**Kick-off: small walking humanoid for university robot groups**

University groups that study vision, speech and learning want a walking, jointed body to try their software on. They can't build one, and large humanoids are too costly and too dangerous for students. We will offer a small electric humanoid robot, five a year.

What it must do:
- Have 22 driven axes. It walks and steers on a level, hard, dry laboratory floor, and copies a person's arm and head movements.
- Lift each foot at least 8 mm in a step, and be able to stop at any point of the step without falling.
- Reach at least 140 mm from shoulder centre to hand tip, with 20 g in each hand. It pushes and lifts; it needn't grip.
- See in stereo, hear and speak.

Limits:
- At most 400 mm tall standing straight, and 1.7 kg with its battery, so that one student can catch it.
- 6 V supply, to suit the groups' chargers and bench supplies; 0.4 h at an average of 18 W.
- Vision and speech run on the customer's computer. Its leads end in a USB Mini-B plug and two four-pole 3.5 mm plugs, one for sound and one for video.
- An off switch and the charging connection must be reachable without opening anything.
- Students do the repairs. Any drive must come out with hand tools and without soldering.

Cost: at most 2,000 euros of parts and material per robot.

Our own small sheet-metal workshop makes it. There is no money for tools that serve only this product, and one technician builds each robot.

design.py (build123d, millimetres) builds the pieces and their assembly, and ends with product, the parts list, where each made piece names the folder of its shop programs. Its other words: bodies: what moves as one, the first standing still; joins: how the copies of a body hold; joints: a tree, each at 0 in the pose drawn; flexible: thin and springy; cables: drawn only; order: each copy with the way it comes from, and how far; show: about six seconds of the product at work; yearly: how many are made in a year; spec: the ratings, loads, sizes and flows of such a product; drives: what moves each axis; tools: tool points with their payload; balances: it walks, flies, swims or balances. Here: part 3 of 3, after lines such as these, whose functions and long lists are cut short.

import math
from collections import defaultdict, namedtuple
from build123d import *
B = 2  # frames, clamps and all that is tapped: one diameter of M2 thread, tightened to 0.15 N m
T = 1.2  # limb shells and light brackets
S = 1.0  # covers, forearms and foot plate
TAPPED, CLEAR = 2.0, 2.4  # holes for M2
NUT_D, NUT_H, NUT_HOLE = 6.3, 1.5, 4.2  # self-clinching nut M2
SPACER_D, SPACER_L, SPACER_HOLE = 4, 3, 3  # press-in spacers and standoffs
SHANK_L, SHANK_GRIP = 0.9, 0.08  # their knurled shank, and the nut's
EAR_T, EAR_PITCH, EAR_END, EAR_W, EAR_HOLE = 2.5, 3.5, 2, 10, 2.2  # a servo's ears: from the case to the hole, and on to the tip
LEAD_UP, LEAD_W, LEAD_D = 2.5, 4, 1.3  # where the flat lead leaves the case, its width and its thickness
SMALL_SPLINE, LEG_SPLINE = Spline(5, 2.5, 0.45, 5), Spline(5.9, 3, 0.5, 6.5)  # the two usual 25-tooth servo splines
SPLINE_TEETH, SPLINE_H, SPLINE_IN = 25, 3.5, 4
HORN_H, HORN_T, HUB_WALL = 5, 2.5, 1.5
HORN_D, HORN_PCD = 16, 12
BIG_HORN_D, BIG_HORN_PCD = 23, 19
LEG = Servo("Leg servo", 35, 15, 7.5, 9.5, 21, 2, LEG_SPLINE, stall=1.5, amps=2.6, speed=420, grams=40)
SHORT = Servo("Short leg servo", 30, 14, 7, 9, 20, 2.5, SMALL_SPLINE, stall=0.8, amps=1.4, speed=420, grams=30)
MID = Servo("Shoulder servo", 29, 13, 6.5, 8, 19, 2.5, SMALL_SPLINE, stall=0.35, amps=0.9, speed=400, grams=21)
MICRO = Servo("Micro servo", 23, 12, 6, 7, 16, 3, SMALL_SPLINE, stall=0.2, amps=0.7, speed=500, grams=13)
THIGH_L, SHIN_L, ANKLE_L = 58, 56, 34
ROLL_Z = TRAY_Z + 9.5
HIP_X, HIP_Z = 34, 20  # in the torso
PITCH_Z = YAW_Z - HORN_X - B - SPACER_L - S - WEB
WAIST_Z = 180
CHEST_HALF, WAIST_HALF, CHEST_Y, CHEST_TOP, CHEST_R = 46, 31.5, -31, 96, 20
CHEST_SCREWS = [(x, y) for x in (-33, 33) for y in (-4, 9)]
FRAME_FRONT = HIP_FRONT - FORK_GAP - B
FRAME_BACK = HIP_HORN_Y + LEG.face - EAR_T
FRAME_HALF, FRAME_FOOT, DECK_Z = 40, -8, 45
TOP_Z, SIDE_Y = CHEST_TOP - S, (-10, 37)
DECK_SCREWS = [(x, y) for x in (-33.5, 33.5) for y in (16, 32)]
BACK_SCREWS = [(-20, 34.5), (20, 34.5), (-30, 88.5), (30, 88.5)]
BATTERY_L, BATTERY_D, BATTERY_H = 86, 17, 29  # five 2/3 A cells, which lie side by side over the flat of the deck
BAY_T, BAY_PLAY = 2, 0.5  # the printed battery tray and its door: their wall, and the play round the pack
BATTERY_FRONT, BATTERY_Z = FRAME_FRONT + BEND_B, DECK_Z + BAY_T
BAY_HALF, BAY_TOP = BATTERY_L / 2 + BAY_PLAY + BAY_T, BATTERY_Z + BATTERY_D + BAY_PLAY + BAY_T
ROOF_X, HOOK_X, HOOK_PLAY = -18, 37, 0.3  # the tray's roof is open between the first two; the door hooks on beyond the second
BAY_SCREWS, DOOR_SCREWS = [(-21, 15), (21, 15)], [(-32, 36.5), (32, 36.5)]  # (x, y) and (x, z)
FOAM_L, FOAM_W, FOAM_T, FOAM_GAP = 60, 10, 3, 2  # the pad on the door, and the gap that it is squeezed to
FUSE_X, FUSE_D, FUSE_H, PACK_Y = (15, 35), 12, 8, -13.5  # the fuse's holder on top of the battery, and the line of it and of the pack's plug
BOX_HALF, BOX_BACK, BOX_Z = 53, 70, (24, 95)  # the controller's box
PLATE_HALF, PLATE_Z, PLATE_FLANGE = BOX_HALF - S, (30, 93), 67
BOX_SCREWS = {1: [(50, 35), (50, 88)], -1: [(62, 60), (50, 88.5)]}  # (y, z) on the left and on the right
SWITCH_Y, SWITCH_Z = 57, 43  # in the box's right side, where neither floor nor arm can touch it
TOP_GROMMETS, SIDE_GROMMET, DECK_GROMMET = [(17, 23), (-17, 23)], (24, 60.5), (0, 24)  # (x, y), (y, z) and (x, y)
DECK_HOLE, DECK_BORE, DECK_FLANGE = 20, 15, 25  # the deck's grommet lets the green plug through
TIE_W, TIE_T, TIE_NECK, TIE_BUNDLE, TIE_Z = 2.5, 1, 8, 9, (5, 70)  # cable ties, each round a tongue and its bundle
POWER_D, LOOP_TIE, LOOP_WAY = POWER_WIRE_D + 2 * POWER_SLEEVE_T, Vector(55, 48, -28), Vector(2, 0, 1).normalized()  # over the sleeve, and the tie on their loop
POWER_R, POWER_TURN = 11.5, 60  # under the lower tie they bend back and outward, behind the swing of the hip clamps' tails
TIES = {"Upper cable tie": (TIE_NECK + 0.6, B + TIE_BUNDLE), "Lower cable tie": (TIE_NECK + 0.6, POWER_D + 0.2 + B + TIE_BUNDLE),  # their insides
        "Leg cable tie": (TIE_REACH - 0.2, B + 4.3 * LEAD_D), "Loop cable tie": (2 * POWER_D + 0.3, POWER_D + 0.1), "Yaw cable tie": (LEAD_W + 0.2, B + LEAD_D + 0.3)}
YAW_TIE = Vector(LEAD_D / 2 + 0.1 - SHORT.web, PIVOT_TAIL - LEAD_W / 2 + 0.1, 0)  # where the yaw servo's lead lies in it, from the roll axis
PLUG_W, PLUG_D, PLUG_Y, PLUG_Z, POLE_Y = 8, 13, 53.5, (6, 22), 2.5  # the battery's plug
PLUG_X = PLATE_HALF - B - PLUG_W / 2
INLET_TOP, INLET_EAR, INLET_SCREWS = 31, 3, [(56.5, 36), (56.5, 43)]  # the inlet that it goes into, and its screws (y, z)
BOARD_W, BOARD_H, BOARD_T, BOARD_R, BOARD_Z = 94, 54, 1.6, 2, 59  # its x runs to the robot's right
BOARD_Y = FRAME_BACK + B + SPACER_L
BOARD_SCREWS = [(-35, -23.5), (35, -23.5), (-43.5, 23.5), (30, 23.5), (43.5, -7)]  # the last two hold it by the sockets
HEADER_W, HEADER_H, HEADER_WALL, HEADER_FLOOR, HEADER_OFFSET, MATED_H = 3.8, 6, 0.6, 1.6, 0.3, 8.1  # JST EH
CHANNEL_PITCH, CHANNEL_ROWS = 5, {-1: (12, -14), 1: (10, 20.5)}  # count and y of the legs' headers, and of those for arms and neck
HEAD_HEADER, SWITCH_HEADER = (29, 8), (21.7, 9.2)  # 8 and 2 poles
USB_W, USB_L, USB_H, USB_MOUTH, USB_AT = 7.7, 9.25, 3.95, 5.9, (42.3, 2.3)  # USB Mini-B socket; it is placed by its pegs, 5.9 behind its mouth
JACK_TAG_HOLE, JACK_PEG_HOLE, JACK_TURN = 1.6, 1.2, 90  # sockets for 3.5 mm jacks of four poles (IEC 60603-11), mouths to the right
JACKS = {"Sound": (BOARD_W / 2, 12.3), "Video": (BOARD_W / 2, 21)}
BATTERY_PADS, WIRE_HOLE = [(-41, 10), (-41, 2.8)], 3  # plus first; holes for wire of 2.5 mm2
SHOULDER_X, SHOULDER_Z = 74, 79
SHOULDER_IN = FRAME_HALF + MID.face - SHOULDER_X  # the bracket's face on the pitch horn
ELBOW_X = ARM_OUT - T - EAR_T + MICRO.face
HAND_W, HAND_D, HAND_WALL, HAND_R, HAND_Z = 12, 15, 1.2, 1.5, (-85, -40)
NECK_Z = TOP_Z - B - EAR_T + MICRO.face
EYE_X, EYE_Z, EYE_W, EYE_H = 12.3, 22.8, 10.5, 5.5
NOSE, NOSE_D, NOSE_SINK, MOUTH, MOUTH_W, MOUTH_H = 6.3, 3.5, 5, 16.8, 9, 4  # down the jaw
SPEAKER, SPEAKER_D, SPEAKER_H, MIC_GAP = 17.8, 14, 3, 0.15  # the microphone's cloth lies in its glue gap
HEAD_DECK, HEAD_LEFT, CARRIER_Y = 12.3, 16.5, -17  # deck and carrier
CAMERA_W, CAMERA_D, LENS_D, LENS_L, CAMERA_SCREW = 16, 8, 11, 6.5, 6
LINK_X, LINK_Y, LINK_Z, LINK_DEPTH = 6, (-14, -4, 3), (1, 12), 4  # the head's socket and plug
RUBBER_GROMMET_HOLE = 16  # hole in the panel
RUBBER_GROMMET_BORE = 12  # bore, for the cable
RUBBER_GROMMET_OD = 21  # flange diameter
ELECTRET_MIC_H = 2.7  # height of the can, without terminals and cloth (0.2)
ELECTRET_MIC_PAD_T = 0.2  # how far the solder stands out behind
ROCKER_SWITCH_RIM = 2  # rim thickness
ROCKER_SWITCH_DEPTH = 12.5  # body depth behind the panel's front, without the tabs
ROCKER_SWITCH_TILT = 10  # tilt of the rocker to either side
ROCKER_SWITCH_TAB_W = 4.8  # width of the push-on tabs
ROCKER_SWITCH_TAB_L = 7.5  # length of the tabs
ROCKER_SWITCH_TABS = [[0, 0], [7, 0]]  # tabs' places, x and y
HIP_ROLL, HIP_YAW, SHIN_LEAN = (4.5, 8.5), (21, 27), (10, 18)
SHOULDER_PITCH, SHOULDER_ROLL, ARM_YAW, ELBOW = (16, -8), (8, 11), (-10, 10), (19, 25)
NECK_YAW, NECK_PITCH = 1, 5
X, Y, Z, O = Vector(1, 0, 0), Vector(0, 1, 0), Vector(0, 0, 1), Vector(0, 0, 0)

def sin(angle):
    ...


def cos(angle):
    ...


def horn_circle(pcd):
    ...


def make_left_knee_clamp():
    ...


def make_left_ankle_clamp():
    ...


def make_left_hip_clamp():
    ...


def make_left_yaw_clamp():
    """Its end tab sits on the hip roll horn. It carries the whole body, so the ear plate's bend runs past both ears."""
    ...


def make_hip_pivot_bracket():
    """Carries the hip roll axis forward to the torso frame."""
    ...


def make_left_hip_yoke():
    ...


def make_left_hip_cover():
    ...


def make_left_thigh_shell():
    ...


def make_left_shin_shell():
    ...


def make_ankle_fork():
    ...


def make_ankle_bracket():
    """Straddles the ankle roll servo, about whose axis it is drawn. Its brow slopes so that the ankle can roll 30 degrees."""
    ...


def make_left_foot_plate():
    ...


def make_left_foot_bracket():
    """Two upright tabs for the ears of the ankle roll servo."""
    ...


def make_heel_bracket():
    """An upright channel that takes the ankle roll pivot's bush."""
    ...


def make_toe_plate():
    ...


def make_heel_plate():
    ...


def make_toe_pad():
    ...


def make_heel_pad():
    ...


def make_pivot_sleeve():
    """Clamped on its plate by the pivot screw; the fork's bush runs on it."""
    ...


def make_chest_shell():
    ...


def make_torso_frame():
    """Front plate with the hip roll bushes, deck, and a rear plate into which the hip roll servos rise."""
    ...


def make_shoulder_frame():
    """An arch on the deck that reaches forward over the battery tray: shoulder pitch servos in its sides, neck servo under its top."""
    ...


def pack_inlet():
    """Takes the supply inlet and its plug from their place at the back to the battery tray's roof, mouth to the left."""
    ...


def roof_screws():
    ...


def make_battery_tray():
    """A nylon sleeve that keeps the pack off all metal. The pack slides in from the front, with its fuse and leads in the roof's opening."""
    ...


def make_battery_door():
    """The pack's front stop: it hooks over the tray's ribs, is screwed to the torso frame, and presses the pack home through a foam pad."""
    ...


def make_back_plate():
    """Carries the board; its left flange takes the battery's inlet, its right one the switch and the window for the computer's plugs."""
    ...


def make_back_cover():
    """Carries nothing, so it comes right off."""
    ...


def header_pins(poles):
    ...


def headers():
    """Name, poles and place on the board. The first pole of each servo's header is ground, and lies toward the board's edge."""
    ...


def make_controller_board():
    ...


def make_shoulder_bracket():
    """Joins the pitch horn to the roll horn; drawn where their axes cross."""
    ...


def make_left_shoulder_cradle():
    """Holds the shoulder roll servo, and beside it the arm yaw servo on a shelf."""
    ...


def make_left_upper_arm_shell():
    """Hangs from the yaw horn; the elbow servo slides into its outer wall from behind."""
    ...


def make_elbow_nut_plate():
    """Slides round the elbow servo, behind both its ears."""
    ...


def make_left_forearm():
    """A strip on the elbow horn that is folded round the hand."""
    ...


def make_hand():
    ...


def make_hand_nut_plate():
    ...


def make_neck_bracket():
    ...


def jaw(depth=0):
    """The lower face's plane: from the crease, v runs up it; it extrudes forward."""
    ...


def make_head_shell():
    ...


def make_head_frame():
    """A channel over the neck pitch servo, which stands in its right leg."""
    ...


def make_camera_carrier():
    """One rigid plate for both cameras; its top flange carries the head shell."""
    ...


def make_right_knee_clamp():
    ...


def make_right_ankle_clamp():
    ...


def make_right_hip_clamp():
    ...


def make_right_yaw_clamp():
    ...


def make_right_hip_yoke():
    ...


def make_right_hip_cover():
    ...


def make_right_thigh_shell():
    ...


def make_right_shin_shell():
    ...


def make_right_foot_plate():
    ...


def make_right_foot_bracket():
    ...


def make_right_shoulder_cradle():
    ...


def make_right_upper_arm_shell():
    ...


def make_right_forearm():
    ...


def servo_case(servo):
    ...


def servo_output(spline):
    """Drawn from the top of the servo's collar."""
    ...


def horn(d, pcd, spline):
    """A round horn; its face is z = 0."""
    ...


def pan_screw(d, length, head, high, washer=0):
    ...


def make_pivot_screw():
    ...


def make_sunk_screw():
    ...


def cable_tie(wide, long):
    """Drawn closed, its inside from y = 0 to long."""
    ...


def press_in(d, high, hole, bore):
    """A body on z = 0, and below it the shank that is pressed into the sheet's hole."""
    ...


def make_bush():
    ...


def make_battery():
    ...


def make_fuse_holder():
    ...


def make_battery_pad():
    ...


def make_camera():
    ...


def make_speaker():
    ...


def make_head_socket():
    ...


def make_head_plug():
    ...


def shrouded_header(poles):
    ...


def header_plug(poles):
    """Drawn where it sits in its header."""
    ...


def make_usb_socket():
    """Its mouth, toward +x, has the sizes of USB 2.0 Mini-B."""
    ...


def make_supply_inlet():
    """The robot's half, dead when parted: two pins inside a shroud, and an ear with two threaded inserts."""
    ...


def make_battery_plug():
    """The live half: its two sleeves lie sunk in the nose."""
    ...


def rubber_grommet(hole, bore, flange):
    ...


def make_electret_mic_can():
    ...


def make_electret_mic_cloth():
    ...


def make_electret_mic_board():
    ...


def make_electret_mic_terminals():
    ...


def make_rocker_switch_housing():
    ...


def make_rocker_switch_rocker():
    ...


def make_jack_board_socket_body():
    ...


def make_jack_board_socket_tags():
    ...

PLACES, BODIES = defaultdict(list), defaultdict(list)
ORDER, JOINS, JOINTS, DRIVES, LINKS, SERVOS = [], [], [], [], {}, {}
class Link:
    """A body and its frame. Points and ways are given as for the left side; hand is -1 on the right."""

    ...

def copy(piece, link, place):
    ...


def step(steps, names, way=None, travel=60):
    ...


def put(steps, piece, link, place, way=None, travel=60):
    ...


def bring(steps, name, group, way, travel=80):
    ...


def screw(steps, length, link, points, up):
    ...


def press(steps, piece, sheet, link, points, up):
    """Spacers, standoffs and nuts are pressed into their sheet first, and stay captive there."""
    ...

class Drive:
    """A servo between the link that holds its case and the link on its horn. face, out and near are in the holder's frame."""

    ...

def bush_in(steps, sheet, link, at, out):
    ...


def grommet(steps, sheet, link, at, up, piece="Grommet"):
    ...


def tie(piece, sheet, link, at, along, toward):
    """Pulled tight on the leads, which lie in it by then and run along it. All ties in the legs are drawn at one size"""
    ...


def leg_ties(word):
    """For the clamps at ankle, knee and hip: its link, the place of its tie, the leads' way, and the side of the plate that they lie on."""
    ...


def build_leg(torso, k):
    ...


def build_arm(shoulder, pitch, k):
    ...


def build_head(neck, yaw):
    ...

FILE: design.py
def build_controller(torso, frame):
    seat, posts = torso.seat((0, BOARD_Y, BOARD_Z), Y, -X), [(-x, BOARD_Z + z) for x, z in BOARD_SCREWS]
    face, backing, steps, sockets = seat * Pos(0, 0, BOARD_T), [], [], []
    plate = put(backing, "Back plate", torso, torso.frame)
    press(backing, "Standoff", plate, torso, [(x, FRAME_BACK + B, z) for x, z in posts], Y)
    bring(ORDER, "back plate", backing, Y, 40)
    screw(ORDER, 4, torso, [(x, FRAME_BACK + B, z) for x, z in BACK_SCREWS], Y)
    tie("Lower cable tie", frame, torso, (0, FRAME_BACK - B - POWER_D - 0.2, TIE_Z[0]), Z, Y)
    tie("Upper cable tie", plate, torso, (0, FRAME_BACK + B, TIE_Z[1]), Z, -Y)
    board = put(steps, "Controller board", torso, seat)
    for name, _, place in headers():
        sockets.append(put(steps, f"{name} header", torso, face * place, Y, 10))
    ports = [put(steps, "USB socket", torso, face * Pos(*USB_AT), Y, 10)]
    for at in JACKS.values():
        ports.append(step(steps, [copy(f"Jack socket {part}", torso, face * Location(at, JACK_TURN)) for part in ("tags", "body")], Y, 10))
    JOINS.extend([socket, board, "solder"] for socket in sockets + ports)
    bring(ORDER, "controller", steps, Y, 40)
    screw(ORDER, 5, torso, [(x, BOARD_Y + BOARD_T, z) for x, z in posts], Y)
    inlet = put(ORDER, "Supply inlet", torso, torso.frame, Y, 30)  # it comes with the board, to which its two wires are soldered on the bench
    put(ORDER, "Countersunk screw, thread lock", torso, [torso.seat((PLATE_HALF - 0.05, y, z), X) for y, z in INLET_SCREWS], X, 10)
    on, pivot_at, panel = 2 * ROCKER_SWITCH_TILT, Pos(0, 0, ROCKER_SWITCH_RIM / 2), torso.seat((-PLATE_HALF, SWITCH_Y, SWITCH_Z), -X, Z)
    rocker = Link("rocker", panel * pivot_at * Rot(0, on, 0) * pivot_at.inverse())
    switch = [copy("Stop switch housing", torso, panel), copy("Stop switch rocker", rocker, rocker.frame)]
    JOINTS.append({"name": "stop switch", "type": "hinge", "on": torso.name, "moves": rocker.name, "at": (panel * pivot_at).position, "axis": rocker.way(Y), "range": [-on, 0], "holds_by": switch})
    JOINS.append([step(ORDER, switch, -X, 25), plate, "snap"])
    # The plugs come crimped on their leads, hold by their sprung contacts and pull off by hand
    for (name, _, place), socket in zip(headers(), sockets):
        JOINS.append([put(ORDER, f"{name} lead plug", torso, face * place, Y, 12), socket, "press"])
    put(ORDER, "Back cover", torso, torso.frame, Y, 50)
    for s, points in BOX_SCREWS.items():
        screw(ORDER, 4, torso, [(s * BOX_HALF, y, z) for y, z in points], X * s)
    JOINS.append([put(ORDER, "Battery plug", torso, torso.frame, -Z, 20), inlet, "press"])  # pulled off by hand to charge
    tie("Loop cable tie", None, torso, LOOP_TIE - Y * (TIES["Loop cable tie"][1] / 2), LOOP_WAY, Y)


def build_tray(torso):
    """The pack's inlet comes soldered to the lead with the green plug, which is fed down through the deck's grommet."""
    steps = []
    put(steps, "Battery tray", torso, torso.frame)
    inlet = put(steps, "Supply inlet", torso, torso.frame * pack_inlet(), Z, 20)
    put(steps, "Countersunk screw, thread lock", torso, [torso.seat((x, y, BAY_TOP - BAY_T + 0.05), -Z) for x, y in roof_screws()], -Z, 30)
    bring(ORDER, "battery tray", steps, Z, 40)
    screw(ORDER, 4, torso, [(x, y, DECK_Z + BAY_T) for x, y in BAY_SCREWS], Z)
    return inlet


def build_battery(torso, inlet):
    """The pack goes in last, with its own fuse, leads and plug; with chest shell and door off, it is unplugged and slides out."""
    middle, fused, padded = BATTERY_Z + BATTERY_D / 2, [], []
    pack = put(fused, "Battery", torso, torso.seat((0, BATTERY_FRONT, middle), Y))
    JOINS.append([put(fused, "Battery fuse", torso, torso.seat((sum(FUSE_X) / 2, PACK_Y, BATTERY_Z + BATTERY_D)), Z, 20), pack, "glue"])
    bring(ORDER, "battery", fused, -Y, 50)
    plug = copy("Battery plug", torso, torso.frame * pack_inlet())
    ORDER.append({"put": [plug], "path": [8 * X, -40 * Y]})
    JOINS.append([plug, inlet, "press"])  # it holds by its sprung contacts and pulls off by hand
    door = put(padded, "Battery door", torso, torso.frame)
    JOINS.append([put(padded, "Battery pad", torso, torso.seat((0, BATTERY_FRONT - FOAM_GAP, middle), Y), Y, 10), door, "glue"])
    ORDER.extend([{"group": "battery door", "steps": padded}, {"put": ["@battery door"], "path": [(BAY_T + HOOK_PLAY) * Z, -30 * Y]}])
    screw(ORDER, 4, torso, [(x, FRAME_FRONT - BAY_T, z) for x, z in DOOR_SCREWS], -Y)

def build():
    torso, right = (Link("torso", Pos(0, 0, WAIST_Z), hand) for hand in (1, -1))
    LINKS["left torso"], LINKS["right torso"] = torso, right
    frame = put(ORDER, "Torso frame", torso, torso.frame)
    for half in (torso, right):
        bush_in(ORDER, frame, half, (HIP_X, FRAME_FRONT + B, HIP_Z), -Y)
    grommet(ORDER, frame, torso, (*DECK_GROMMET, DECK_Z), Z, "Deck grommet")
    inlet = build_tray(torso)
    neck = torso.hinge("neck yaw", "neck", (0, 0, NECK_Z), Z, NECK_YAW, (-70, 70), prefix=False)
    turn, arch, arms = Drive(MICRO, neck.joint, torso, neck, (0, 0, NECK_Z), Z, X), [], []
    top = put(arch, "Shoulder frame", torso, torso.frame)
    for at, up in (*(((x, y, TOP_Z), Z) for x, y in TOP_GROMMETS), ((FRAME_HALF, *SIDE_GROMMET), X)):
        grommet(arch, top, torso, at, up)
    turn.servo_in(arch, -Z, 60)
    turn.ear_screws(arch, behind=True)
    turn.horn_on(arch)
    for k, half in enumerate((torso, right)):
        shoulder = half.hinge("shoulder pitch", "shoulder", (SHOULDER_X, 0, SHOULDER_Z), -X, SHOULDER_PITCH[k], (-45, 135))
        arms.append((shoulder, Drive(MID, shoulder.joint, half, shoulder, (SHOULDER_X + SHOULDER_IN, 0, SHOULDER_Z), X, -Y), k))
        arms[-1][1].fit(arch)
    bring(ORDER, "shoulder frame", arch, Z, 60)
    screw(ORDER, 4, torso, [(x, y, DECK_Z - B) for x, y in DECK_SCREWS], -Z)
    for k, half in enumerate((torso, right)):
        build_leg(half, k)
    for arm in arms:
        build_arm(*arm)
    build_head(neck, turn)
    build_controller(torso, frame)
    build_battery(torso, inlet)
    put(ORDER, "Chest shell", torso, torso.frame, -Y, 60)
    screw(ORDER, 4, torso, [(x, y, CHEST_TOP) for x, y in CHEST_SCREWS], Z)


build()


# ================================================================ cables
# Battery rail: the pack, 6 V, 40 A for 10 s, through the 30 A fuse on top of it and its own plug to the inlet on the tray; from there
# by sleeved wires of 2.5 mm2 and the green plug (40 A) to the board. Neither pole touches the frame, which only drains static through 1 megohm.
# Servo rail: 6 V, 35 A, through two MOSFETs, which conduct only while the stop switch is on and the controller enables them.
# It feeds four groups, each by a 10 A fuse in a holder: three of four leg servos (9.2, 8 and 9.2 A at stall), and arms and neck (7.8 A); 34.2 A in all.
# Logic rail: through its own 2 A fuse and the stop switch (two wires), a diode, 1000 uF and a low-dropout regulator, 3.3 V, 0.15 A, and 0.4 A while it speaks.
# It needs 3.8 V (3.9 V while it speaks), and the pack (0.06 ohm with its wires) keeps 3.9 V at 34.2 A. With the switch off, nothing draws current.
# The controller starts the servos one after the other, and cuts their rail when the pack stays under 5 V.
# In a longer stop on one foot it sets the raised foot down, before the leg servos overheat.
# Each of the 22 servos has its driver and potentiometer inside, and one three-core lead (3 A, plug 3 A) to its own keyed header:
# the legs in the lower row, arms and neck in the upper one. No servo has a brake.
# Cameras (3.3 V, video), microphone and speaker end in the head's socket. The pale cable, screened on both video cores and the microphone's,
# takes them to the board, which biases and amplifies the microphone and drives the speaker. In the box's right side the computer finds
# USB (a serial port), a headset jack and a jack with both video lines
# The servo leads are flat, 4 by 1.3, and drawn round at their thickness; each thin cable in the head has two or three cores
CABLES = []
LEAD_FINISH, RED, BLACK = "#5e1a28 plastic", "#7c1a28 plastic", "black plastic"
LEAD_R, LANE = 4.8, LEAD_D + 0.05
HEAD_CABLE_D, CAMERA_CABLE_D, THIN_D = 2.4, 1.6, 1
PLUG_TOP = BOARD_Y + BOARD_T + MATED_H


def via(link, *points, lane=O):
    """Points that a cable passes on one link; lane lays it beside its neighbours."""
    return [(link.name, link.point(Vector(p) + lane), None) for p in points]


def curl(link, start, ahead, aside, radius, angle):
    """A round bend from start, which sets off ahead and turns aside."""
    aside = link.way(aside).normalized()
    return [(link.name, start + (ahead * sin(a) + aside * (1 - cos(a))) * radius, ahead * cos(a) + aside * sin(a)) for a in range(0, angle + 1, 45)]


def backward(points):
    return [(body, point, -way) for body, point, way in points[::-1]]


def end(link, point, way, lane=O):
    return [(link.name, link.point(Vector(point) + lane), link.way(way))]


def cable(d, finish, points):
    through = []
    for k, (body, b, way) in enumerate(points):
        if way is None:
            a, c = points[k - 1][1], points[k + 1][1]
            way = (b - a) * ((c - b).length / (b - a).length) + (c - b) * ((b - a).length / (c - b).length)
        through.append([body, b, way.normalized()])
    CABLES.append({"d": d, "finish": finish, "through": through})


def servo_lead(joint, aside, angle, points):
    drive = SERVOS[joint]
    start = (drive.case * Pos(drive.servo.near - 1, 0, LEAD_UP - drive.servo.down)).position
    cable(LEAD_D, LEAD_FINISH, curl(drive.holder, start, drive.near, aside, LEAD_R, angle) + points)


def tied(torso, layer, row, d=LEAD_D):
    """Up through the lower cable tie (row -1) or the upper one (row 1); each side's leads lie flat on each other."""
    z, y = TIE_Z[row > 0], FRAME_BACK - row * (0.1 + d / 2 + layer * LANE)
    return end(torso, (LEAD_W / 2, y, z - 5), Z) + end(torso, (LEAD_W / 2, y, z + (11 if row > 0 else 2)), Z)


def to_plug(torso, channel, row):
    """The last run of a servo's lead: up between the hip servos to the lower row (-1), or over the board to the upper one (1).
    channel counts outward from the middle."""
    x, z = (channel + 0.5) * CHANNEL_PITCH, BOARD_Z + CHANNEL_ROWS[row][1]
    if row > 0:
        run, aside = via(torso, (2 + x / 8, 44, 88), (1 + x / 2.5, 55, 91.5)), Z * 10 - X * (x / 2)
    else:
        run, aside = via(torso, (1.5 + x / 12, 48 + x / 4.5, 16), (1 + x / 8, 58 + x / 10, 28)), -Z * 12 - X * (0.9 * x)
    return run + backward(curl(torso, torso.point((x, PLUG_TOP, z)), Y, aside, LEAD_R, 90))


def leg_cables(word):
    """The leads are tied to the clamps in shin, thigh and hip. Between two ties lies the slack for the joint there, in the open behind it."""
    torso, hip, yoke, thigh, shin, ankle, foot = (LINKS[f"{word} {name}"] for name in ("torso", "hip block", "hip yoke", "thigh", "shin", "ankle", "foot"))
    low, ties = yoke.moved((0, 0, PITCH_Z)), leg_ties(word)
    # The yaw servo's lead stays on the side away from the yoke: it lies between the servo and its clamp's web, and is tied where it comes out
    in_channel = via(hip, (-9.4, 8, 5.6), (-9.4, 17, 7)) + backward(curl(hip, hip.point(YAW_TIE + Z * 4), hip.way(Z), X * 0.6 - Y, 4.8, 90))
    own = {  # each lead's first bend, its way to the others, and the first of the shared runs that it takes
        "ankle pitch": (-Y, 180, [], 0),
        "ankle roll": (-Y, 0, via(foot, (-16, 12, 0), (-22, 0, -1), (-20, -13, 0), (-16, -19, 8)) + via(ankle, (-15.5, -15, -16)) + via(shin, (-16, -10, -63)), 0),
        "knee": (Y, 180, [], 2),
        "hip pitch": (-Z, 180, via(low, (-15.5, 12, -10), (-16, 25, -10)), 4),
        "hip yaw": (-X, 180, in_channel + end(hip, YAW_TIE + Z * 2, -Z) + end(hip, YAW_TIE - Z * 6, -Z) + via(torso, (26, 37, -6), (24, 48, -20), (14, 56, -21)), 5),
        "hip roll": (-Z, 90, via(torso, (46, 64, -5), (41, 63, -23), (26, 62, -24)), 5)}
    for k, (joint, (aside, angle, points, first)) in enumerate(own.items()):
        lane = -X * (k * LANE)

        def through(name, layer):
            link, at, along, toward = ties[name]
            return end(link, at + toward * (B + 0.1 + LEAD_D / 2 + layer * LANE), along)

        shared = [via(shin, (-13, -9.3, -49), (-1, -9.2, -30), lane=lane) + end(shin, (0.2, -8.8, -24), Z + Y / 4, lane) + through("ankle", k),
                  via(shin, (1, 13, -18), lane=lane) + via(thigh, (7, 25, -51), lane=lane),
                  via(thigh, (1, 16, -43), (0, 11, -34), lane=lane),
                  curl(thigh, through("knee", k)[0][1], thigh.way(Z), Y, 6, 90) + via(thigh, (1, 25, -23), (3, 38, -17), lane=lane) + via(low, (-3, 29, -24), (-11, 28, -11.5), lane=lane),
                  through("hip", 3 - k) + via(torso, (18, 46, -35), (22, 60, -33), (18, 65, -23), lane=lane),
                  via(torso, (4.5 + k * k / 4, 51, -14), lane=Y * (k * LANE))]
        servo_lead(f"{word} {joint}", aside, angle, sum(shared[first:], points) + tied(torso, k, -1) + to_plug(torso, k, -1))


def arm_cables(word):
    """The left arm's leads hang in a loop at the flank and enter there; those of the right enter through the top."""
    torso, cradle, upper = (LINKS[f"{word} {name}"] for name in ("torso", "cradle", "upper arm"))
    own = {
        "elbow": (Y - X, 90, via(upper, (-19, 12, -5), (-24, 15, 11), (-21, 16, 27)) + via(cradle, (-1, 21, -20), (4, 18, -4))),
        "arm yaw": (Z, 90, via(cradle, (19, -1, 5), (14, 10, 11))),
        "shoulder roll": (Y, 90, [])}
    for k, (joint, (aside, angle, points)) in enumerate(own.items()):
        lane = k * LANE
        if word == "left":
            run = via(torso, (58, 32, 72), (57, 28, 54), lane=Y * lane) + end(torso, (FRAME_HALF - 1, SIDE_GROMMET[0] - LANE + lane, SIDE_GROMMET[1]), -X) + via(torso, (16, 26, 57), lane=Y * lane)
        else:
            run = via(torso, (57, 46, 96), (42, 24, 104), (23, 20, 103.5), lane=Y * lane) + end(torso, (TOP_GROMMETS[0][0] - 1, TOP_GROMMETS[0][1] - LANE + lane, TOP_Z - 1), -Z) + via(torso, (15, 24, 68), (9, 30, 56), lane=Y * lane)
        servo_lead(f"{word} {joint}", aside, angle, points + via(cradle, (-3, 23, 7), lane=Z * lane) + run + tied(torso, k, 1) + to_plug(torso, 4 - k, 1))
    servo_lead(f"{word} shoulder pitch", Z + X / 2, 180, via(torso, (22, 6, 88), (8, 14, 88), (4, 30, 87)) + to_plug(torso, 1, 1))


def head_cables():
    torso, head = LINKS["left torso"], LINKS["head"]
    servo_lead("neck yaw", Y, 90, via(torso, (4, 26, 83)) + to_plug(LINKS["right torso"], 0, 1))
    x, y = TOP_GROMMETS[0]
    down = end(torso, (x - 2, y - 1.5, TOP_Z - 1), -Z) + via(torso, (13, 21, 70), (8, 27, 59))
    slack = via(torso, (26, 0, 115), (24, 3, 105), (16, 10, 101), (4, 19, 100.5), (2, 31, 102), (12, 31.5, 104.5))
    servo_lead("neck pitch", X, 90, via(head, (20, -9, -1.5)) + slack + down + tied(torso, 3, 1) + to_plug(torso, 0, 1))
    plug, middle = torso.point((-HEAD_HEADER[0], PLUG_TOP, BOARD_Z + HEAD_HEADER[1])), HEAD_LEFT + LINK_X / 2
    loop = end(head, (middle + 0.5, LINK_Y[2], 6.5), Y) + via(head, (23, 22, 6)) + via(torso, (22, 47, 126), (20, 48, 111)) + backward(curl(torso, torso.point((x + 1, y + 1, TOP_Z + 2)), Z, Y, 9, 90))
    *tie_foot, tie_top = tied(torso, 4, 1, HEAD_CABLE_D)
    inside = curl(torso, torso.point((x + 1, y + 1, 64)), -Z, Y * 0.7 - X, 9.7, 135) + tie_foot + curl(torso, tie_top[1], Z, Y * 0.6 - X, 10.8, 90) + via(torso, (-19, 51, 92), (-25, 61, 85))
    cable(HEAD_CABLE_D, "#b4b8be plastic", loop + inside + backward(curl(torso, plug, Y, Z + X / 5, 9, 90)))
    left, right = (head.point((s * EYE_X, CARRIER_Y + T + CAMERA_D, EYE_Z)) for s in (1, -1))
    cable(CAMERA_CABLE_D, BLACK, curl(head, left, head.way(Y), X - Z, 5.2, 90) + end(head, (middle + 1, -5.5, LINK_Z[1]), -Z * 2 - Y + X))
    under_temple = via(head, (-24.5, -9, 12), (-27, -15.5, 8.5), (-22, -21, 6), (-14, -19, 6.5), (-4, -16.5, 10))
    cable(CAMERA_CABLE_D, BLACK, curl(head, right, head.way(Y), -X - Z * 0.6, 5.4, 135) + under_temple + end(head, (HEAD_LEFT, -12.5, 10.3), X))
    for down, deep, z in ((NOSE, MIC_GAP + ELECTRET_MIC_H + ELECTRET_MIC_PAD_T, 7), (SPEAKER, SPEAKER_H, 4)):
        cable(THIN_D, BLACK, end(head, jaw(S + deep).from_local_coords((0, -down)), -jaw().z_dir) + end(head, (HEAD_LEFT, -12, z), X))


def power_cables():
    torso, face, top, fused = LINKS["left torso"], BOARD_Y + BOARD_T, BATTERY_Z + BATTERY_D, FUSE_H / 2
    # The pack's own leads: a flat, sleeved strap from its plus pole to the fuse, and a wire each from fuse and minus pole to its plug
    behind, tail, high = PACK_Y + FUSE_D / 2, ROOF_X + PLUG_Z[1] - PLUG_Z[0], BAY_TOP + PLUG_W / 2
    cable(THIN_D, RED, curl(torso, torso.point((FUSE_X[0] + 4, behind + fused, top)), Z, -Y, fused, 90))
    cable(POWER_D, RED, curl(torso, torso.point((tail, PACK_Y - POLE_Y, high)), X, Y - Z / 6, 13, 90) + backward(curl(torso, torso.point((FUSE_X[1] - 5, behind + 4.5, top + fused)), Y, -X, 9.5, 135))
          + end(torso, (FUSE_X[1] - 5, behind, top + fused), -Y))
    cable(POWER_D, BLACK, curl(torso, torso.point((tail, PACK_Y + POLE_Y, high)), X, Y - Z / 4, 9.5, 90) + end(torso, (7, 5.5, top), Y - Z))
    # The lead that stays in the robot: from the inlet on the tray, down through the deck and round to the green plug
    root = ROOF_X + PLUG_Z[1] - INLET_TOP
    starts = (end(torso, (root, PACK_Y - POLE_Y, high + 0.7), Y / 2 - X) + via(torso, (-35, -4, 69.5), (-28, 10, 69), (-12, 18, 66), (0.5, 22.5, 56)),
              end(torso, (root, PACK_Y + POLE_Y, high), Y - X) + via(torso, (-30, -2.5, 69.5), (-25, 7, 69), (-13, 15, 65), (-3, 22, 55)))
    for s, finish, start, (u, v) in zip((1, -1), (RED, BLACK), starts, BATTERY_PADS):
        y, apart = PLUG_Y + s * POLE_Y, s * (POWER_D / 2 + 0.05)
        in_tie = Vector(apart, FRAME_BACK - B - POWER_D / 2 - 0.1, TIE_Z[0])
        inside = end(torso, (apart, DECK_GROMMET[1], DECK_Z - 1), -Z) + end(torso, in_tie, -Z)
        inside += curl(torso, torso.point(in_tie - Z * 3.5), -Z, X * cos(POWER_TURN) + Y * sin(POWER_TURN), POWER_R - apart * cos(POWER_TURN), 45)
        loop = via(torso, (21, 51, -31), lane=(X + Z) * (0.7 * apart)) + end(torso, LOOP_TIE + LOOP_WAY.cross(Y) * apart, LOOP_WAY) + via(torso, (64.5, 50, -13), lane=(Y - X) * (0.7 * apart))
        cable(POWER_D, finish, start + inside + loop + end(torso, (PLUG_X + 1, y, PLUG_Z[0] + 0.8), Z - X))
        cable(POWER_D, finish, end(torso, (PLUG_X - 1, y, INLET_TOP), Z + Y / 3) + backward(curl(torso, torso.point((-u, face, BOARD_Z + v)), Y, -Z, 12 + 2 * s, 90)))
    for (along, _), (u, _) in zip(ROCKER_SWITCH_TABS, header_pins(2)):
        tab = Vector(ROCKER_SWITCH_DEPTH + 0.75 * ROCKER_SWITCH_TAB_L - PLATE_HALF, SWITCH_Y + ROCKER_SWITCH_TAB_W / 2, SWITCH_Z + along)
        pole = Vector(-SWITCH_HEADER[0] - u, PLUG_TOP, BOARD_Z + SWITCH_HEADER[1])
        aside = Vector(pole.X - tab.X, 0, pole.Z - tab.Z)
        cable(LEAD_D, RED, end(torso, tab, Y / 2 + aside.normalized()) + backward(curl(torso, torso.point(pole), Y, -aside, 7, 90)))


for limb in ("left", "right"):
    leg_cables(limb)
    arm_cables(limb)
head_cables()
power_cables()


def copies(piece, shape):
    return [place * shape for place in PLACES[piece]]


if __name__ == "__main__":
    assembly = Compound(children=[
        *copies("Torso frame", make_torso_frame()),  # Torso frame
        *copies("Shoulder frame", make_shoulder_frame()),  # Shoulder frame
        *copies("Chest shell", make_chest_shell()),  # Chest shell
        *copies("Battery tray", make_battery_tray()),  # Battery tray
        *copies("Battery door", make_battery_door()),  # Battery door
        *copies("Back plate", make_back_plate()),  # Back plate
        *copies("Back cover", make_back_cover()),  # Back cover
        *copies("Hip pivot bracket", make_hip_pivot_bracket()),  # Hip pivot bracket
        *copies("Ankle fork", make_ankle_fork()),  # Ankle fork
        *copies("Ankle bracket", make_ankle_bracket()),  # Ankle bracket
        *copies("Heel bracket", make_heel_bracket()),  # Heel bracket
        *copies("Toe plate", make_toe_plate()),  # Toe plate
        *copies("Heel plate", make_heel_plate()),  # Heel plate
        *copies("Toe pad", make_toe_pad()),  # Toe pad
        *copies("Heel pad", make_heel_pad()),  # Heel pad
        *copies("Shoulder bracket", make_shoulder_bracket()),  # Shoulder bracket
        *copies("Elbow nut plate", make_elbow_nut_plate()),  # Elbow nut plate
        *copies("Hand", make_hand()),  # Hand
        *copies("Hand nut plate", make_hand_nut_plate()),  # Hand nut plate
        *copies("Neck bracket", make_neck_bracket()),  # Neck bracket
        *copies("Head frame", make_head_frame()),  # Head frame
        *copies("Camera carrier", make_camera_carrier()),  # Camera carrier
        *copies("Head shell", make_head_shell()),  # Head shell
        *copies("Pivot sleeve", make_pivot_sleeve()),  # Pivot sleeve
        *copies("Controller board", make_controller_board()),  # Controller board
        *copies("Left knee clamp", make_left_knee_clamp()),  # Left knee clamp
        *copies("Right knee clamp", make_right_knee_clamp()),  # Right knee clamp
        *copies("Left ankle clamp", make_left_ankle_clamp()),  # Left ankle clamp
        *copies("Right ankle clamp", make_right_ankle_clamp()),  # Right ankle clamp
        *copies("Left hip clamp", make_left_hip_clamp()),  # Left hip clamp
        *copies("Right hip clamp", make_right_hip_clamp()),  # Right hip clamp
        *copies("Left yaw clamp", make_left_yaw_clamp()),  # Left yaw clamp
        *copies("Right yaw clamp", make_right_yaw_clamp()),  # Right yaw clamp
        *copies("Left hip yoke", make_left_hip_yoke()),  # Left hip yoke
        *copies("Right hip yoke", make_right_hip_yoke()),  # Right hip yoke
        *copies("Left hip cover", make_left_hip_cover()),  # Left hip cover
        *copies("Right hip cover", make_right_hip_cover()),  # Right hip cover
        *copies("Left thigh shell", make_left_thigh_shell()),  # Left thigh shell
        *copies("Right thigh shell", make_right_thigh_shell()),  # Right thigh shell
        *copies("Left shin shell", make_left_shin_shell()),  # Left shin shell
        *copies("Right shin shell", make_right_shin_shell()),  # Right shin shell
        *copies("Left foot plate", make_left_foot_plate()),  # Left foot plate
        *copies("Right foot plate", make_right_foot_plate()),  # Right foot plate
        *copies("Left foot bracket", make_left_foot_bracket()),  # Left foot bracket
        *copies("Right foot bracket", make_right_foot_bracket()),  # Right foot bracket
        *copies("Left shoulder cradle", make_left_shoulder_cradle()),  # Left shoulder cradle
        *copies("Right shoulder cradle", make_right_shoulder_cradle()),  # Right shoulder cradle
        *copies("Left upper-arm shell", make_left_upper_arm_shell()),  # Left upper-arm shell
        *copies("Right upper-arm shell", make_right_upper_arm_shell()),  # Right upper-arm shell
        *copies("Left forearm", make_left_forearm()),  # Left forearm
        *copies("Right forearm", make_right_forearm()),  # Right forearm
        *copies("Leg servo case", servo_case(LEG)),  # Leg servo case
        *copies("Leg servo output", servo_output(LEG.spline)),  # Leg servo output
        *copies("Short leg servo case", servo_case(SHORT)),  # Short leg servo case
        *copies("Short leg servo output", servo_output(SHORT.spline)),  # Short leg servo output
        *copies("Shoulder servo case", servo_case(MID)),  # Shoulder servo case
        *copies("Shoulder servo output", servo_output(MID.spline)),  # Shoulder servo output
        *copies("Micro servo case", servo_case(MICRO)),  # Micro servo case
        *copies("Micro servo output", servo_output(MICRO.spline)),  # Micro servo output
        *copies("Horn", horn(HORN_D, HORN_PCD, SMALL_SPLINE)),  # Horn
        *copies("Large horn", horn(BIG_HORN_D, BIG_HORN_PCD, SMALL_SPLINE)),  # Large horn
        *copies("Leg horn", horn(HORN_D, HORN_PCD, LEG_SPLINE)),  # Leg horn
        *copies("Leg horn screw", pan_screw(3, 8, 5.6, 2.4, washer=7.5)),  # Leg horn screw
        *copies("Horn screw", pan_screw(2.5, 6, 5, 2.2, washer=7.5)),  # Horn screw
        *copies("Screw M2x4, thread lock", pan_screw(2, 4, 4, 1.6)),  # Screw M2x4, thread lock
        *copies("Screw M2x5, thread lock", pan_screw(2, 5, 4, 1.6)),  # Screw M2x5, thread lock
        *copies("Screw M2x6, thread lock", pan_screw(2, 6, 4, 1.6)),  # Screw M2x6, thread lock
        *copies("Screw M2x8, thread lock", pan_screw(2, 8, 4, 1.6)),  # Screw M2x8, thread lock
        *copies("Pivot screw, thread lock", make_pivot_screw()),  # Pivot screw, thread lock
        *copies("Countersunk screw, thread lock", make_sunk_screw()),  # Countersunk screw, thread lock
        *copies("Clinch nut", press_in(NUT_D, NUT_H, NUT_HOLE, TAPPED)),  # Clinch nut
        *copies("Grommet", rubber_grommet(RUBBER_GROMMET_HOLE, RUBBER_GROMMET_BORE, RUBBER_GROMMET_OD)),  # Grommet
        *copies("Deck grommet", rubber_grommet(DECK_HOLE, DECK_BORE, DECK_FLANGE)),  # Deck grommet
        *copies("Upper cable tie", cable_tie(*TIES["Upper cable tie"])),  # Upper cable tie
        *copies("Lower cable tie", cable_tie(*TIES["Lower cable tie"])),  # Lower cable tie
        *copies("Leg cable tie", cable_tie(*TIES["Leg cable tie"])),  # Leg cable tie
        *copies("Yaw cable tie", cable_tie(*TIES["Yaw cable tie"])),  # Yaw cable tie
        *copies("Loop cable tie", cable_tie(*TIES["Loop cable tie"])),  # Loop cable tie
        *copies("Pivot bush", make_bush()),  # Pivot bush
        *copies("Spacer", press_in(SPACER_D, SPACER_L, SPACER_HOLE, EAR_HOLE)),  # Spacer
        *copies("Standoff", press_in(SPACER_D, SPACER_L, SPACER_HOLE, TAPPED)),  # Standoff
        *copies("Battery", make_battery()),  # Battery
        *copies("Battery fuse", make_fuse_holder()),  # Battery fuse
        *copies("Battery pad", make_battery_pad()),  # Battery pad
        *copies("Camera", make_camera()),  # Camera
        *copies("Microphone can", make_electret_mic_can()),  # Microphone can
        *copies("Microphone cloth", make_electret_mic_cloth()),  # Microphone cloth
        *copies("Microphone board", make_electret_mic_board()),  # Microphone board
        *copies("Microphone terminals", make_electret_mic_terminals()),  # Microphone terminals
        *copies("Speaker", make_speaker()),  # Speaker
        *copies("Head socket", make_head_socket()),  # Head socket
        *copies("Head plug", make_head_plug()),  # Head plug
        *copies("Servo header", shrouded_header(3)),  # Servo header
        *copies("Servo lead plug", header_plug(3)),  # Servo lead plug
        *copies("Head header", shrouded_header(8)),  # Head header
        *copies("Head lead plug", header_plug(8)),  # Head lead plug
        *copies("Switch header", shrouded_header(2)),  # Switch header
        *copies("Switch lead plug", header_plug(2)),  # Switch lead plug
        *copies("USB socket", make_usb_socket()),  # USB socket
        *copies("Jack socket body", make_jack_board_socket_body()),  # Jack socket body
        *copies("Jack socket tags", make_jack_board_socket_tags()),  # Jack socket tags
        *copies("Supply inlet", make_supply_inlet()),  # Supply inlet
        *copies("Battery plug", make_battery_plug()),  # Battery plug
        *copies("Stop switch housing", make_rocker_switch_housing()),  # Stop switch housing
        *copies("Stop switch rocker", make_rocker_switch_rocker()),  # Stop switch rocker
    ])


def made(finish="aluminium", material="aluminium 5052-H32", **more):
    return {"material": material, "finish": finish, **more}


def tapped(d, pitch, points, z0, z1):
    return [{"male": False, "d": d, "pitch": pitch, "from": [x, y, z0], "to": [x, y, z1]} for x, y in points]


def servo_pieces(servo, sold_as, material, finish):
    bought, spline = f"hobby servo {sold_as}, {servo.grams} g, potentiometer, stall {servo.stall} N m and {servo.amps} A at 6 V", servo.spline
    return {f"{servo.name} case": {"bought": bought, "material": material, "finish": finish, "grams": servo.grams - 1},
            f"{servo.name} output": {"bought": bought, "material": "steel", "finish": "steel", "grams": 1, "threads": tapped(spline.screw, spline.pitch, [(0, 0)], SPLINE_H, SPLINE_H - spline.tapped)}}


def leg_move(word, out, back, lift, yaw):
    """The six joints that put a leg's ankle so far out and back from its hip, with the sole level and lift above the floor."""
    down = WAIST_Z + HIP_Z - ROLL_Z - lift
    roll = math.degrees(math.atan2(out, down) + math.asin(back * sin(yaw) / cos(yaw) / math.hypot(out, down)))
    tilt = math.degrees(math.atan2(-sin(yaw) * sin(roll), cos(roll)))
    ahead, below = -back / cos(yaw) - ANKLE_L * sin(tilt), out * sin(roll) + down * cos(roll) - ANKLE_L * cos(tilt) + PITCH_Z
    knee = math.degrees(math.acos((ahead ** 2 + below ** 2 - THIGH_L ** 2 - SHIN_L ** 2) / (2 * THIGH_L * SHIN_L)))
    pitch = math.degrees(math.atan2(ahead, below) + math.atan2(SHIN_L * sin(knee), THIGH_L + SHIN_L * cos(knee)))
    angles = {"hip block": roll, "hip yoke": yaw, "thigh": pitch, "shin": knee, "ankle": pitch - tilt - knee, "foot": math.degrees(math.asin(cos(yaw) * sin(roll)))}
    return {LINKS[f"{word} {name}"].joint: round(angle - LINKS[f"{word} {name}"].angle, 1) for name, angle in angles.items()}


def walk():
    """Three steps forward. Before a foot lifts, the body sways, and the standing side's arm lifts, until the weight is over the other sole."""
    feet = {word: (*tuple(LINKS[f"{word} foot"].frame.position)[:2], 0, HIP_YAW[k]) for k, word in enumerate(("left", "right"))}  # x, y, lift, yaw
    body, moves = Vector(), []

    def go(to, seconds, **move):
        lean = to.X - (feet["left"][0] + feet["right"][0]) / 2
        for word, hand in (("left", 1), ("right", -1)):
            x, y, lift, yaw = feet[word]
            move |= leg_move(word, hand * (x - to.X) - HIP_X, y - to.Y, lift, yaw) | {f"{word} shoulder roll": round(min(ARM_LIFT, max(0, hand * lean) * ARM_LIFT / SWAY))}
        moves.append({"move": move, "seconds": seconds, "steady": True})

    def sway(to):
        for k in range(1, SWAY_PARTS + 1):
            go(body + (to - body) * (k / SWAY_PARTS), 0.6 / SWAY_PARTS)
        return to

    for word, other, over, (x, y) in STEPS:
        body, (x0, y0, _, yaw) = sway(Vector(over)), feet[word]
        arms = {f"{word} shoulder pitch": -15, f"{word} elbow": 10, f"{other} shoulder pitch": 30, f"{other} elbow": 40, "neck yaw": 20 if word == "left" else -20}
        feet[word] = (x0 + x) / 2, (y0 + y) / 2, STEP_LIFT, yaw / 3
        go(body, 0.3, **arms)
        feet[word] = x, y, 0, 0
        go(body, 0.3)
    sway(Vector(feet["left"][0] + feet["right"][0], feet["left"][1] + feet["right"][1]) / 2)
    return moves


# Each step on the floor: the foot that swings, the one that stands, where the torso stands meanwhile, and where the foot is set down
STEPS = [("right", "left", (36, -11), (-22, -40)), ("left", "right", (-14, -46), (44, -70)), ("right", "left", (35, -71), (-22, -70))]
STEP_LIFT, SWAY_PARTS = 10, 4
ARM_LIFT, SWAY = 75, 24  # the arm on the standing side is this high once the body has swayed so far, which unloads the hip
REST = {joint: 0 for joint, drive in SERVOS.items() if drive.servo not in (LEG, SHORT)}
REACH = {"neck pitch": 18, **{f"{word} {joint}": angle for word in ("left", "right") for joint, angle in (("shoulder pitch", 65), ("arm yaw", -25), ("elbow", 35))}}
WAVE = {"neck yaw": -40, "neck pitch": -15, "right shoulder pitch": 110, "right shoulder roll": 50, "right elbow": 70, "left shoulder roll": 45}
SHOW = [*walk(), {"move": REST | REACH, "seconds": 0.6}, {"move": REST | WAVE, "seconds": 0.6},
        *({"move": {"right arm yaw": angle}, "seconds": 0.35} for angle in (45, -45)), {"move": REST, "seconds": 0.7}]
HANDED = ("knee clamp", "ankle clamp", "hip clamp", "yaw clamp", "hip yoke", "hip cover", "thigh shell", "shin shell", "foot plate", "foot bracket", "shoulder cradle", "upper-arm shell", "forearm")
SINGLE = ("Torso frame", "Shoulder frame", "Chest shell", "Back plate", "Back cover", "Hip pivot bracket", "Ankle fork", "Ankle bracket", "Heel bracket", "Toe plate", "Heel plate",
          "Shoulder bracket", "Elbow nut plate", "Hand nut plate", "Neck bracket", "Head frame", "Camera carrier", "Head shell")
MADE = {**{name: made() for name in (*SINGLE, *(f"{word} {piece}" for piece in HANDED for word in ("Left", "Right")))},
        "Hand": made(material="aluminium 6063-T6"), "Toe pad": made("black rubber", "rubber NR"), "Heel pad": made("black rubber", "rubber NR"),
        "Battery tray": made("#3a3c42 plastic", "PA12"), "Battery door": made("#3a3c42 plastic", "PA12"),
        "Pivot sleeve": made("stainless steel", "stainless steel 303"), "Controller board": made("green", "FR4")}
MICROPHONE = "electret microphone capsule 6 x 2.7, solder pads, -42 dB"
SWITCH = "rectangular rocker switch 21 x 15, cut-out 19.2 x 13, 1-pole, 10 A, for panels of 1.6 to 2.5"
JACK = "audio jack socket for boards 3.5 mm, 4-pole, 5 mm high"

product = {
    "name": "Walking humanoid robot",
    "yearly": 5,
    "pieces": {
        **{name: {"folder": name.lower().replace(" ", "_").replace("-", "_"), **piece} for name, piece in MADE.items()},
        **servo_pieces(LEG, "mini 35 x 15 x 30.5 (Savox SV-1261MG or equal), digital, coreless motor, steel gears, two ball bearings", "aluminium", "#9a9ca4 paint"),
        **servo_pieces(SHORT, "mini 30 x 14 x 29, digital, coreless motor, steel gears, two ball bearings", "aluminium", "#9a9ca4 paint"),
        **servo_pieces(MID, "sub-mini 29 x 13 x 27, metal gears", "pa6, glass-filled", "#858992 plastic"),
        **servo_pieces(MICRO, "micro 23 x 12 x 23, metal gears", "pa6, glass-filled", "#858992 plastic"),
        **{name: {"bought": f"round servo horn {d}, 25-tooth spline of {spline.d}, 4 x M2 on {pcd}", "material": "aluminium", "finish": "aluminium", "grams": grams, "threads": tapped(2, 0.4, horn_circle(pcd), 0, -HORN_T)}
           for name, d, pcd, spline, grams in (("Horn", HORN_D, HORN_PCD, SMALL_SPLINE, 1.3), ("Leg horn", HORN_D, HORN_PCD, LEG_SPLINE, 1.3), ("Large horn", BIG_HORN_D, BIG_HORN_PCD, SMALL_SPLINE, 2.8))},
        **{name: {"bought": f"servo horn screw M{spline.screw} x {length}, washer head, cross recess, with locking patch", "material": "steel", "finish": "blackened steel", "grams": grams,
                  "threads": [{"male": True, "d": spline.screw, "pitch": spline.pitch, "from": [0, 0, 0], "to": [0, 0, -length]}]}
           for name, spline, length, grams in (("Horn screw", SMALL_SPLINE, 6, 0.5), ("Leg horn screw", LEG_SPLINE, 8, 0.9))},
        **{f"Screw M2x{length}, thread lock": {"bought": f"ISO7045 M2x{length}"} for length in (4, 5, 6, 8)},
        "Pivot screw, thread lock": {"bought": "ISO4762 M2x8", "finish": "stainless steel"},
        "Countersunk screw, thread lock": {"bought": "ISO10642 M2x5"},
        "Clinch nut": {"bought": "self-clinching nut M2, for a 4.2 hole in sheet from 1", "material": "steel", "finish": "zinc steel", "grams": 0.4, "threads": tapped(2, 0.4, [(0, 0)], NUT_H, -SHANK_L)},
        "Grommet": {"bought": "rubber grommet for a 16 mm hole, 16 x 12, 2 mm panel", "material": "rubber", "finish": "black rubber", "grams": 1.44, "flexible": True},
        "Deck grommet": {"bought": "rubber grommet for a 20 mm hole, 20 x 15, 2 mm panel", "material": "rubber", "finish": "black rubber", "grams": 2, "flexible": True},

        **{name: {"bought": f"nylon cable tie 2.5 x 100, drawn closed to {wide:.0f} x {long:.0f} and cut off", "material": "pa66", "finish": "#b9b6b4 plastic", "grams": 0.15, "flexible": True} for name, (wide, long) in TIES.items()},
        "Pivot bush": {"bought": "flanged plain bush 4 x 5.5 x 4, flange 9.5, plastic", "material": "filled pa6 with solid lubricant", "finish": "grey plastic", "grams": 0.12},
        "Spacer": {"bought": "press-in spacer 4 x 3, plain bore 2.2, knurled shank for a 3 hole", "material": "stainless steel", "finish": "stainless steel", "grams": 0.23},
        "Standoff": {"bought": "press-in standoff M2 x 3, outside 4, knurled shank for a 3 hole", "material": "stainless steel", "finish": "stainless steel", "grams": 0.25, "threads": tapped(2, 0.4, [(0, 0)], SPACER_L, -SHANK_L)},
        "Battery": {"bought": "NiMH racing pack, 5 high-rate cells 2/3 A of 9 milliohm, 6 V 1.6 Ah, 30 A, 40 A for 10 s", "material": "steel cells in pvc", "finish": "#3a4258 plastic", "grams": 115},
        "Battery fuse": {"bought": "in-line holder with low-profile mini blade fuse 30 A, self-adhesive", "material": "brass contacts in pa66", "finish": "black plastic", "grams": 3},
        "Battery pad": {"bought": f"self-adhesive foam pad {FOAM_L} x {FOAM_W} x {FOAM_T}", "material": "foam", "finish": "black rubber", "grams": 0.25},
        "Camera": {"bought": "colour camera 16 x 16 in a metal case, with lens, 3.3 V", "material": "aluminium", "finish": "black", "grams": 4,
                   "threads": tapped(2, 0.4, [(-CAMERA_SCREW, -CAMERA_SCREW), (CAMERA_SCREW, CAMERA_SCREW)], 0, -4)},
        "Microphone can": {"bought": MICROPHONE, "material": "aluminium", "finish": "aluminium", "grams": 0.16},
        "Microphone cloth": {"bought": MICROPHONE, "material": "polyester cloth", "finish": "black", "grams": 0.001},
        "Microphone board": {"bought": MICROPHONE, "material": "glass epoxy board", "finish": "green", "grams": 0.084},
        "Microphone terminals": {"bought": MICROPHONE, "material": "tinned copper", "finish": "tin", "grams": 0.004},
        "Speaker": {"bought": "miniature loudspeaker 14 x 3, 8 ohm, 0.5 W", "material": "steel", "finish": "black", "grams": 1.2},
        "Head socket": {"bought": "crimp socket, 8 poles at 2 mm, keyed, with fixing ear", "material": "brass contacts in pa6", "finish": "black plastic", "grams": 1.2},
        "Head plug": {"bought": "crimp plug, 8 poles at 2 mm, keyed", "material": "brass contacts in pa6", "finish": "black plastic", "grams": 0.8},
        **{f"{name} header": {"bought": f"shrouded header JST EH, {poles} poles at 2.5 mm, keyed, 3 A", "material": "brass pins in pa66", "finish": "white plastic", "grams": 0.08 * poles} for name, poles, _ in headers()},
        **{f"{name} lead plug": {"bought": f"crimp plug JST EH, {poles} poles at 2.5 mm, keyed, 3 A", "material": "bronze contacts in pa66", "finish": "white plastic", "grams": 0.1 * poles} for name, poles, _ in headers()},
        "USB socket": {"bought": "USB Mini-B socket, side entry, surface mount with two pegs and four shell feet", "material": "bronze contacts in a brass shell", "finish": "nickel", "grams": 0.7},
        "Jack socket body": {"bought": JACK, "material": "pa6, glass-filled", "finish": "black plastic", "grams": 0.32},
        "Jack socket tags": {"bought": JACK, "material": "phosphor bronze, tinned", "finish": "tin", "grams": 0.038},
        "Supply inlet": {"bought": "battery inlet, 2 shrouded pins, keyed, with fixing ear, 40 A", "material": "brass contacts in pa6", "finish": "#9aa0ac plastic", "grams": 2.5,
                         "threads": [{"male": False, "d": 2, "pitch": 0.4, "from": [PLATE_HALF - B, y, z], "to": [PLATE_HALF - B - INLET_EAR, y, z]} for y, z in INLET_SCREWS]},
        "Battery plug": {"bought": "battery plug, 2 sunk sleeves, keyed, 40 A", "material": "brass contacts in pa6", "finish": "#0b7a62 plastic", "grams": 3},
        "Stop switch housing": {"bought": SWITCH, "material": "pa66", "finish": "black plastic", "grams": 3.0},
        "Stop switch rocker": {"bought": SWITCH, "material": "pa66", "finish": "black plastic", "grams": 1.0},
    },
    "bodies": BODIES,
    "joins": JOINS,
    "joints": JOINTS,
    "drives": DRIVES,
    "tools": [{"on": f"Hand-{k + 1}", "at": LINKS[f"{word} forearm"].point((ELBOW_X - HAND_W / 2, 0, HAND_Z[0])), "payload_kg": 0.02} for k, word in enumerate(("left", "right"))],
    "balances": True,
    "cables": CABLES,
    "order": ORDER,
    "show": SHOW,
    "spec": {"grams": 1340, "volts": 6, "watts": 18, "run_hours": 0.4},
}
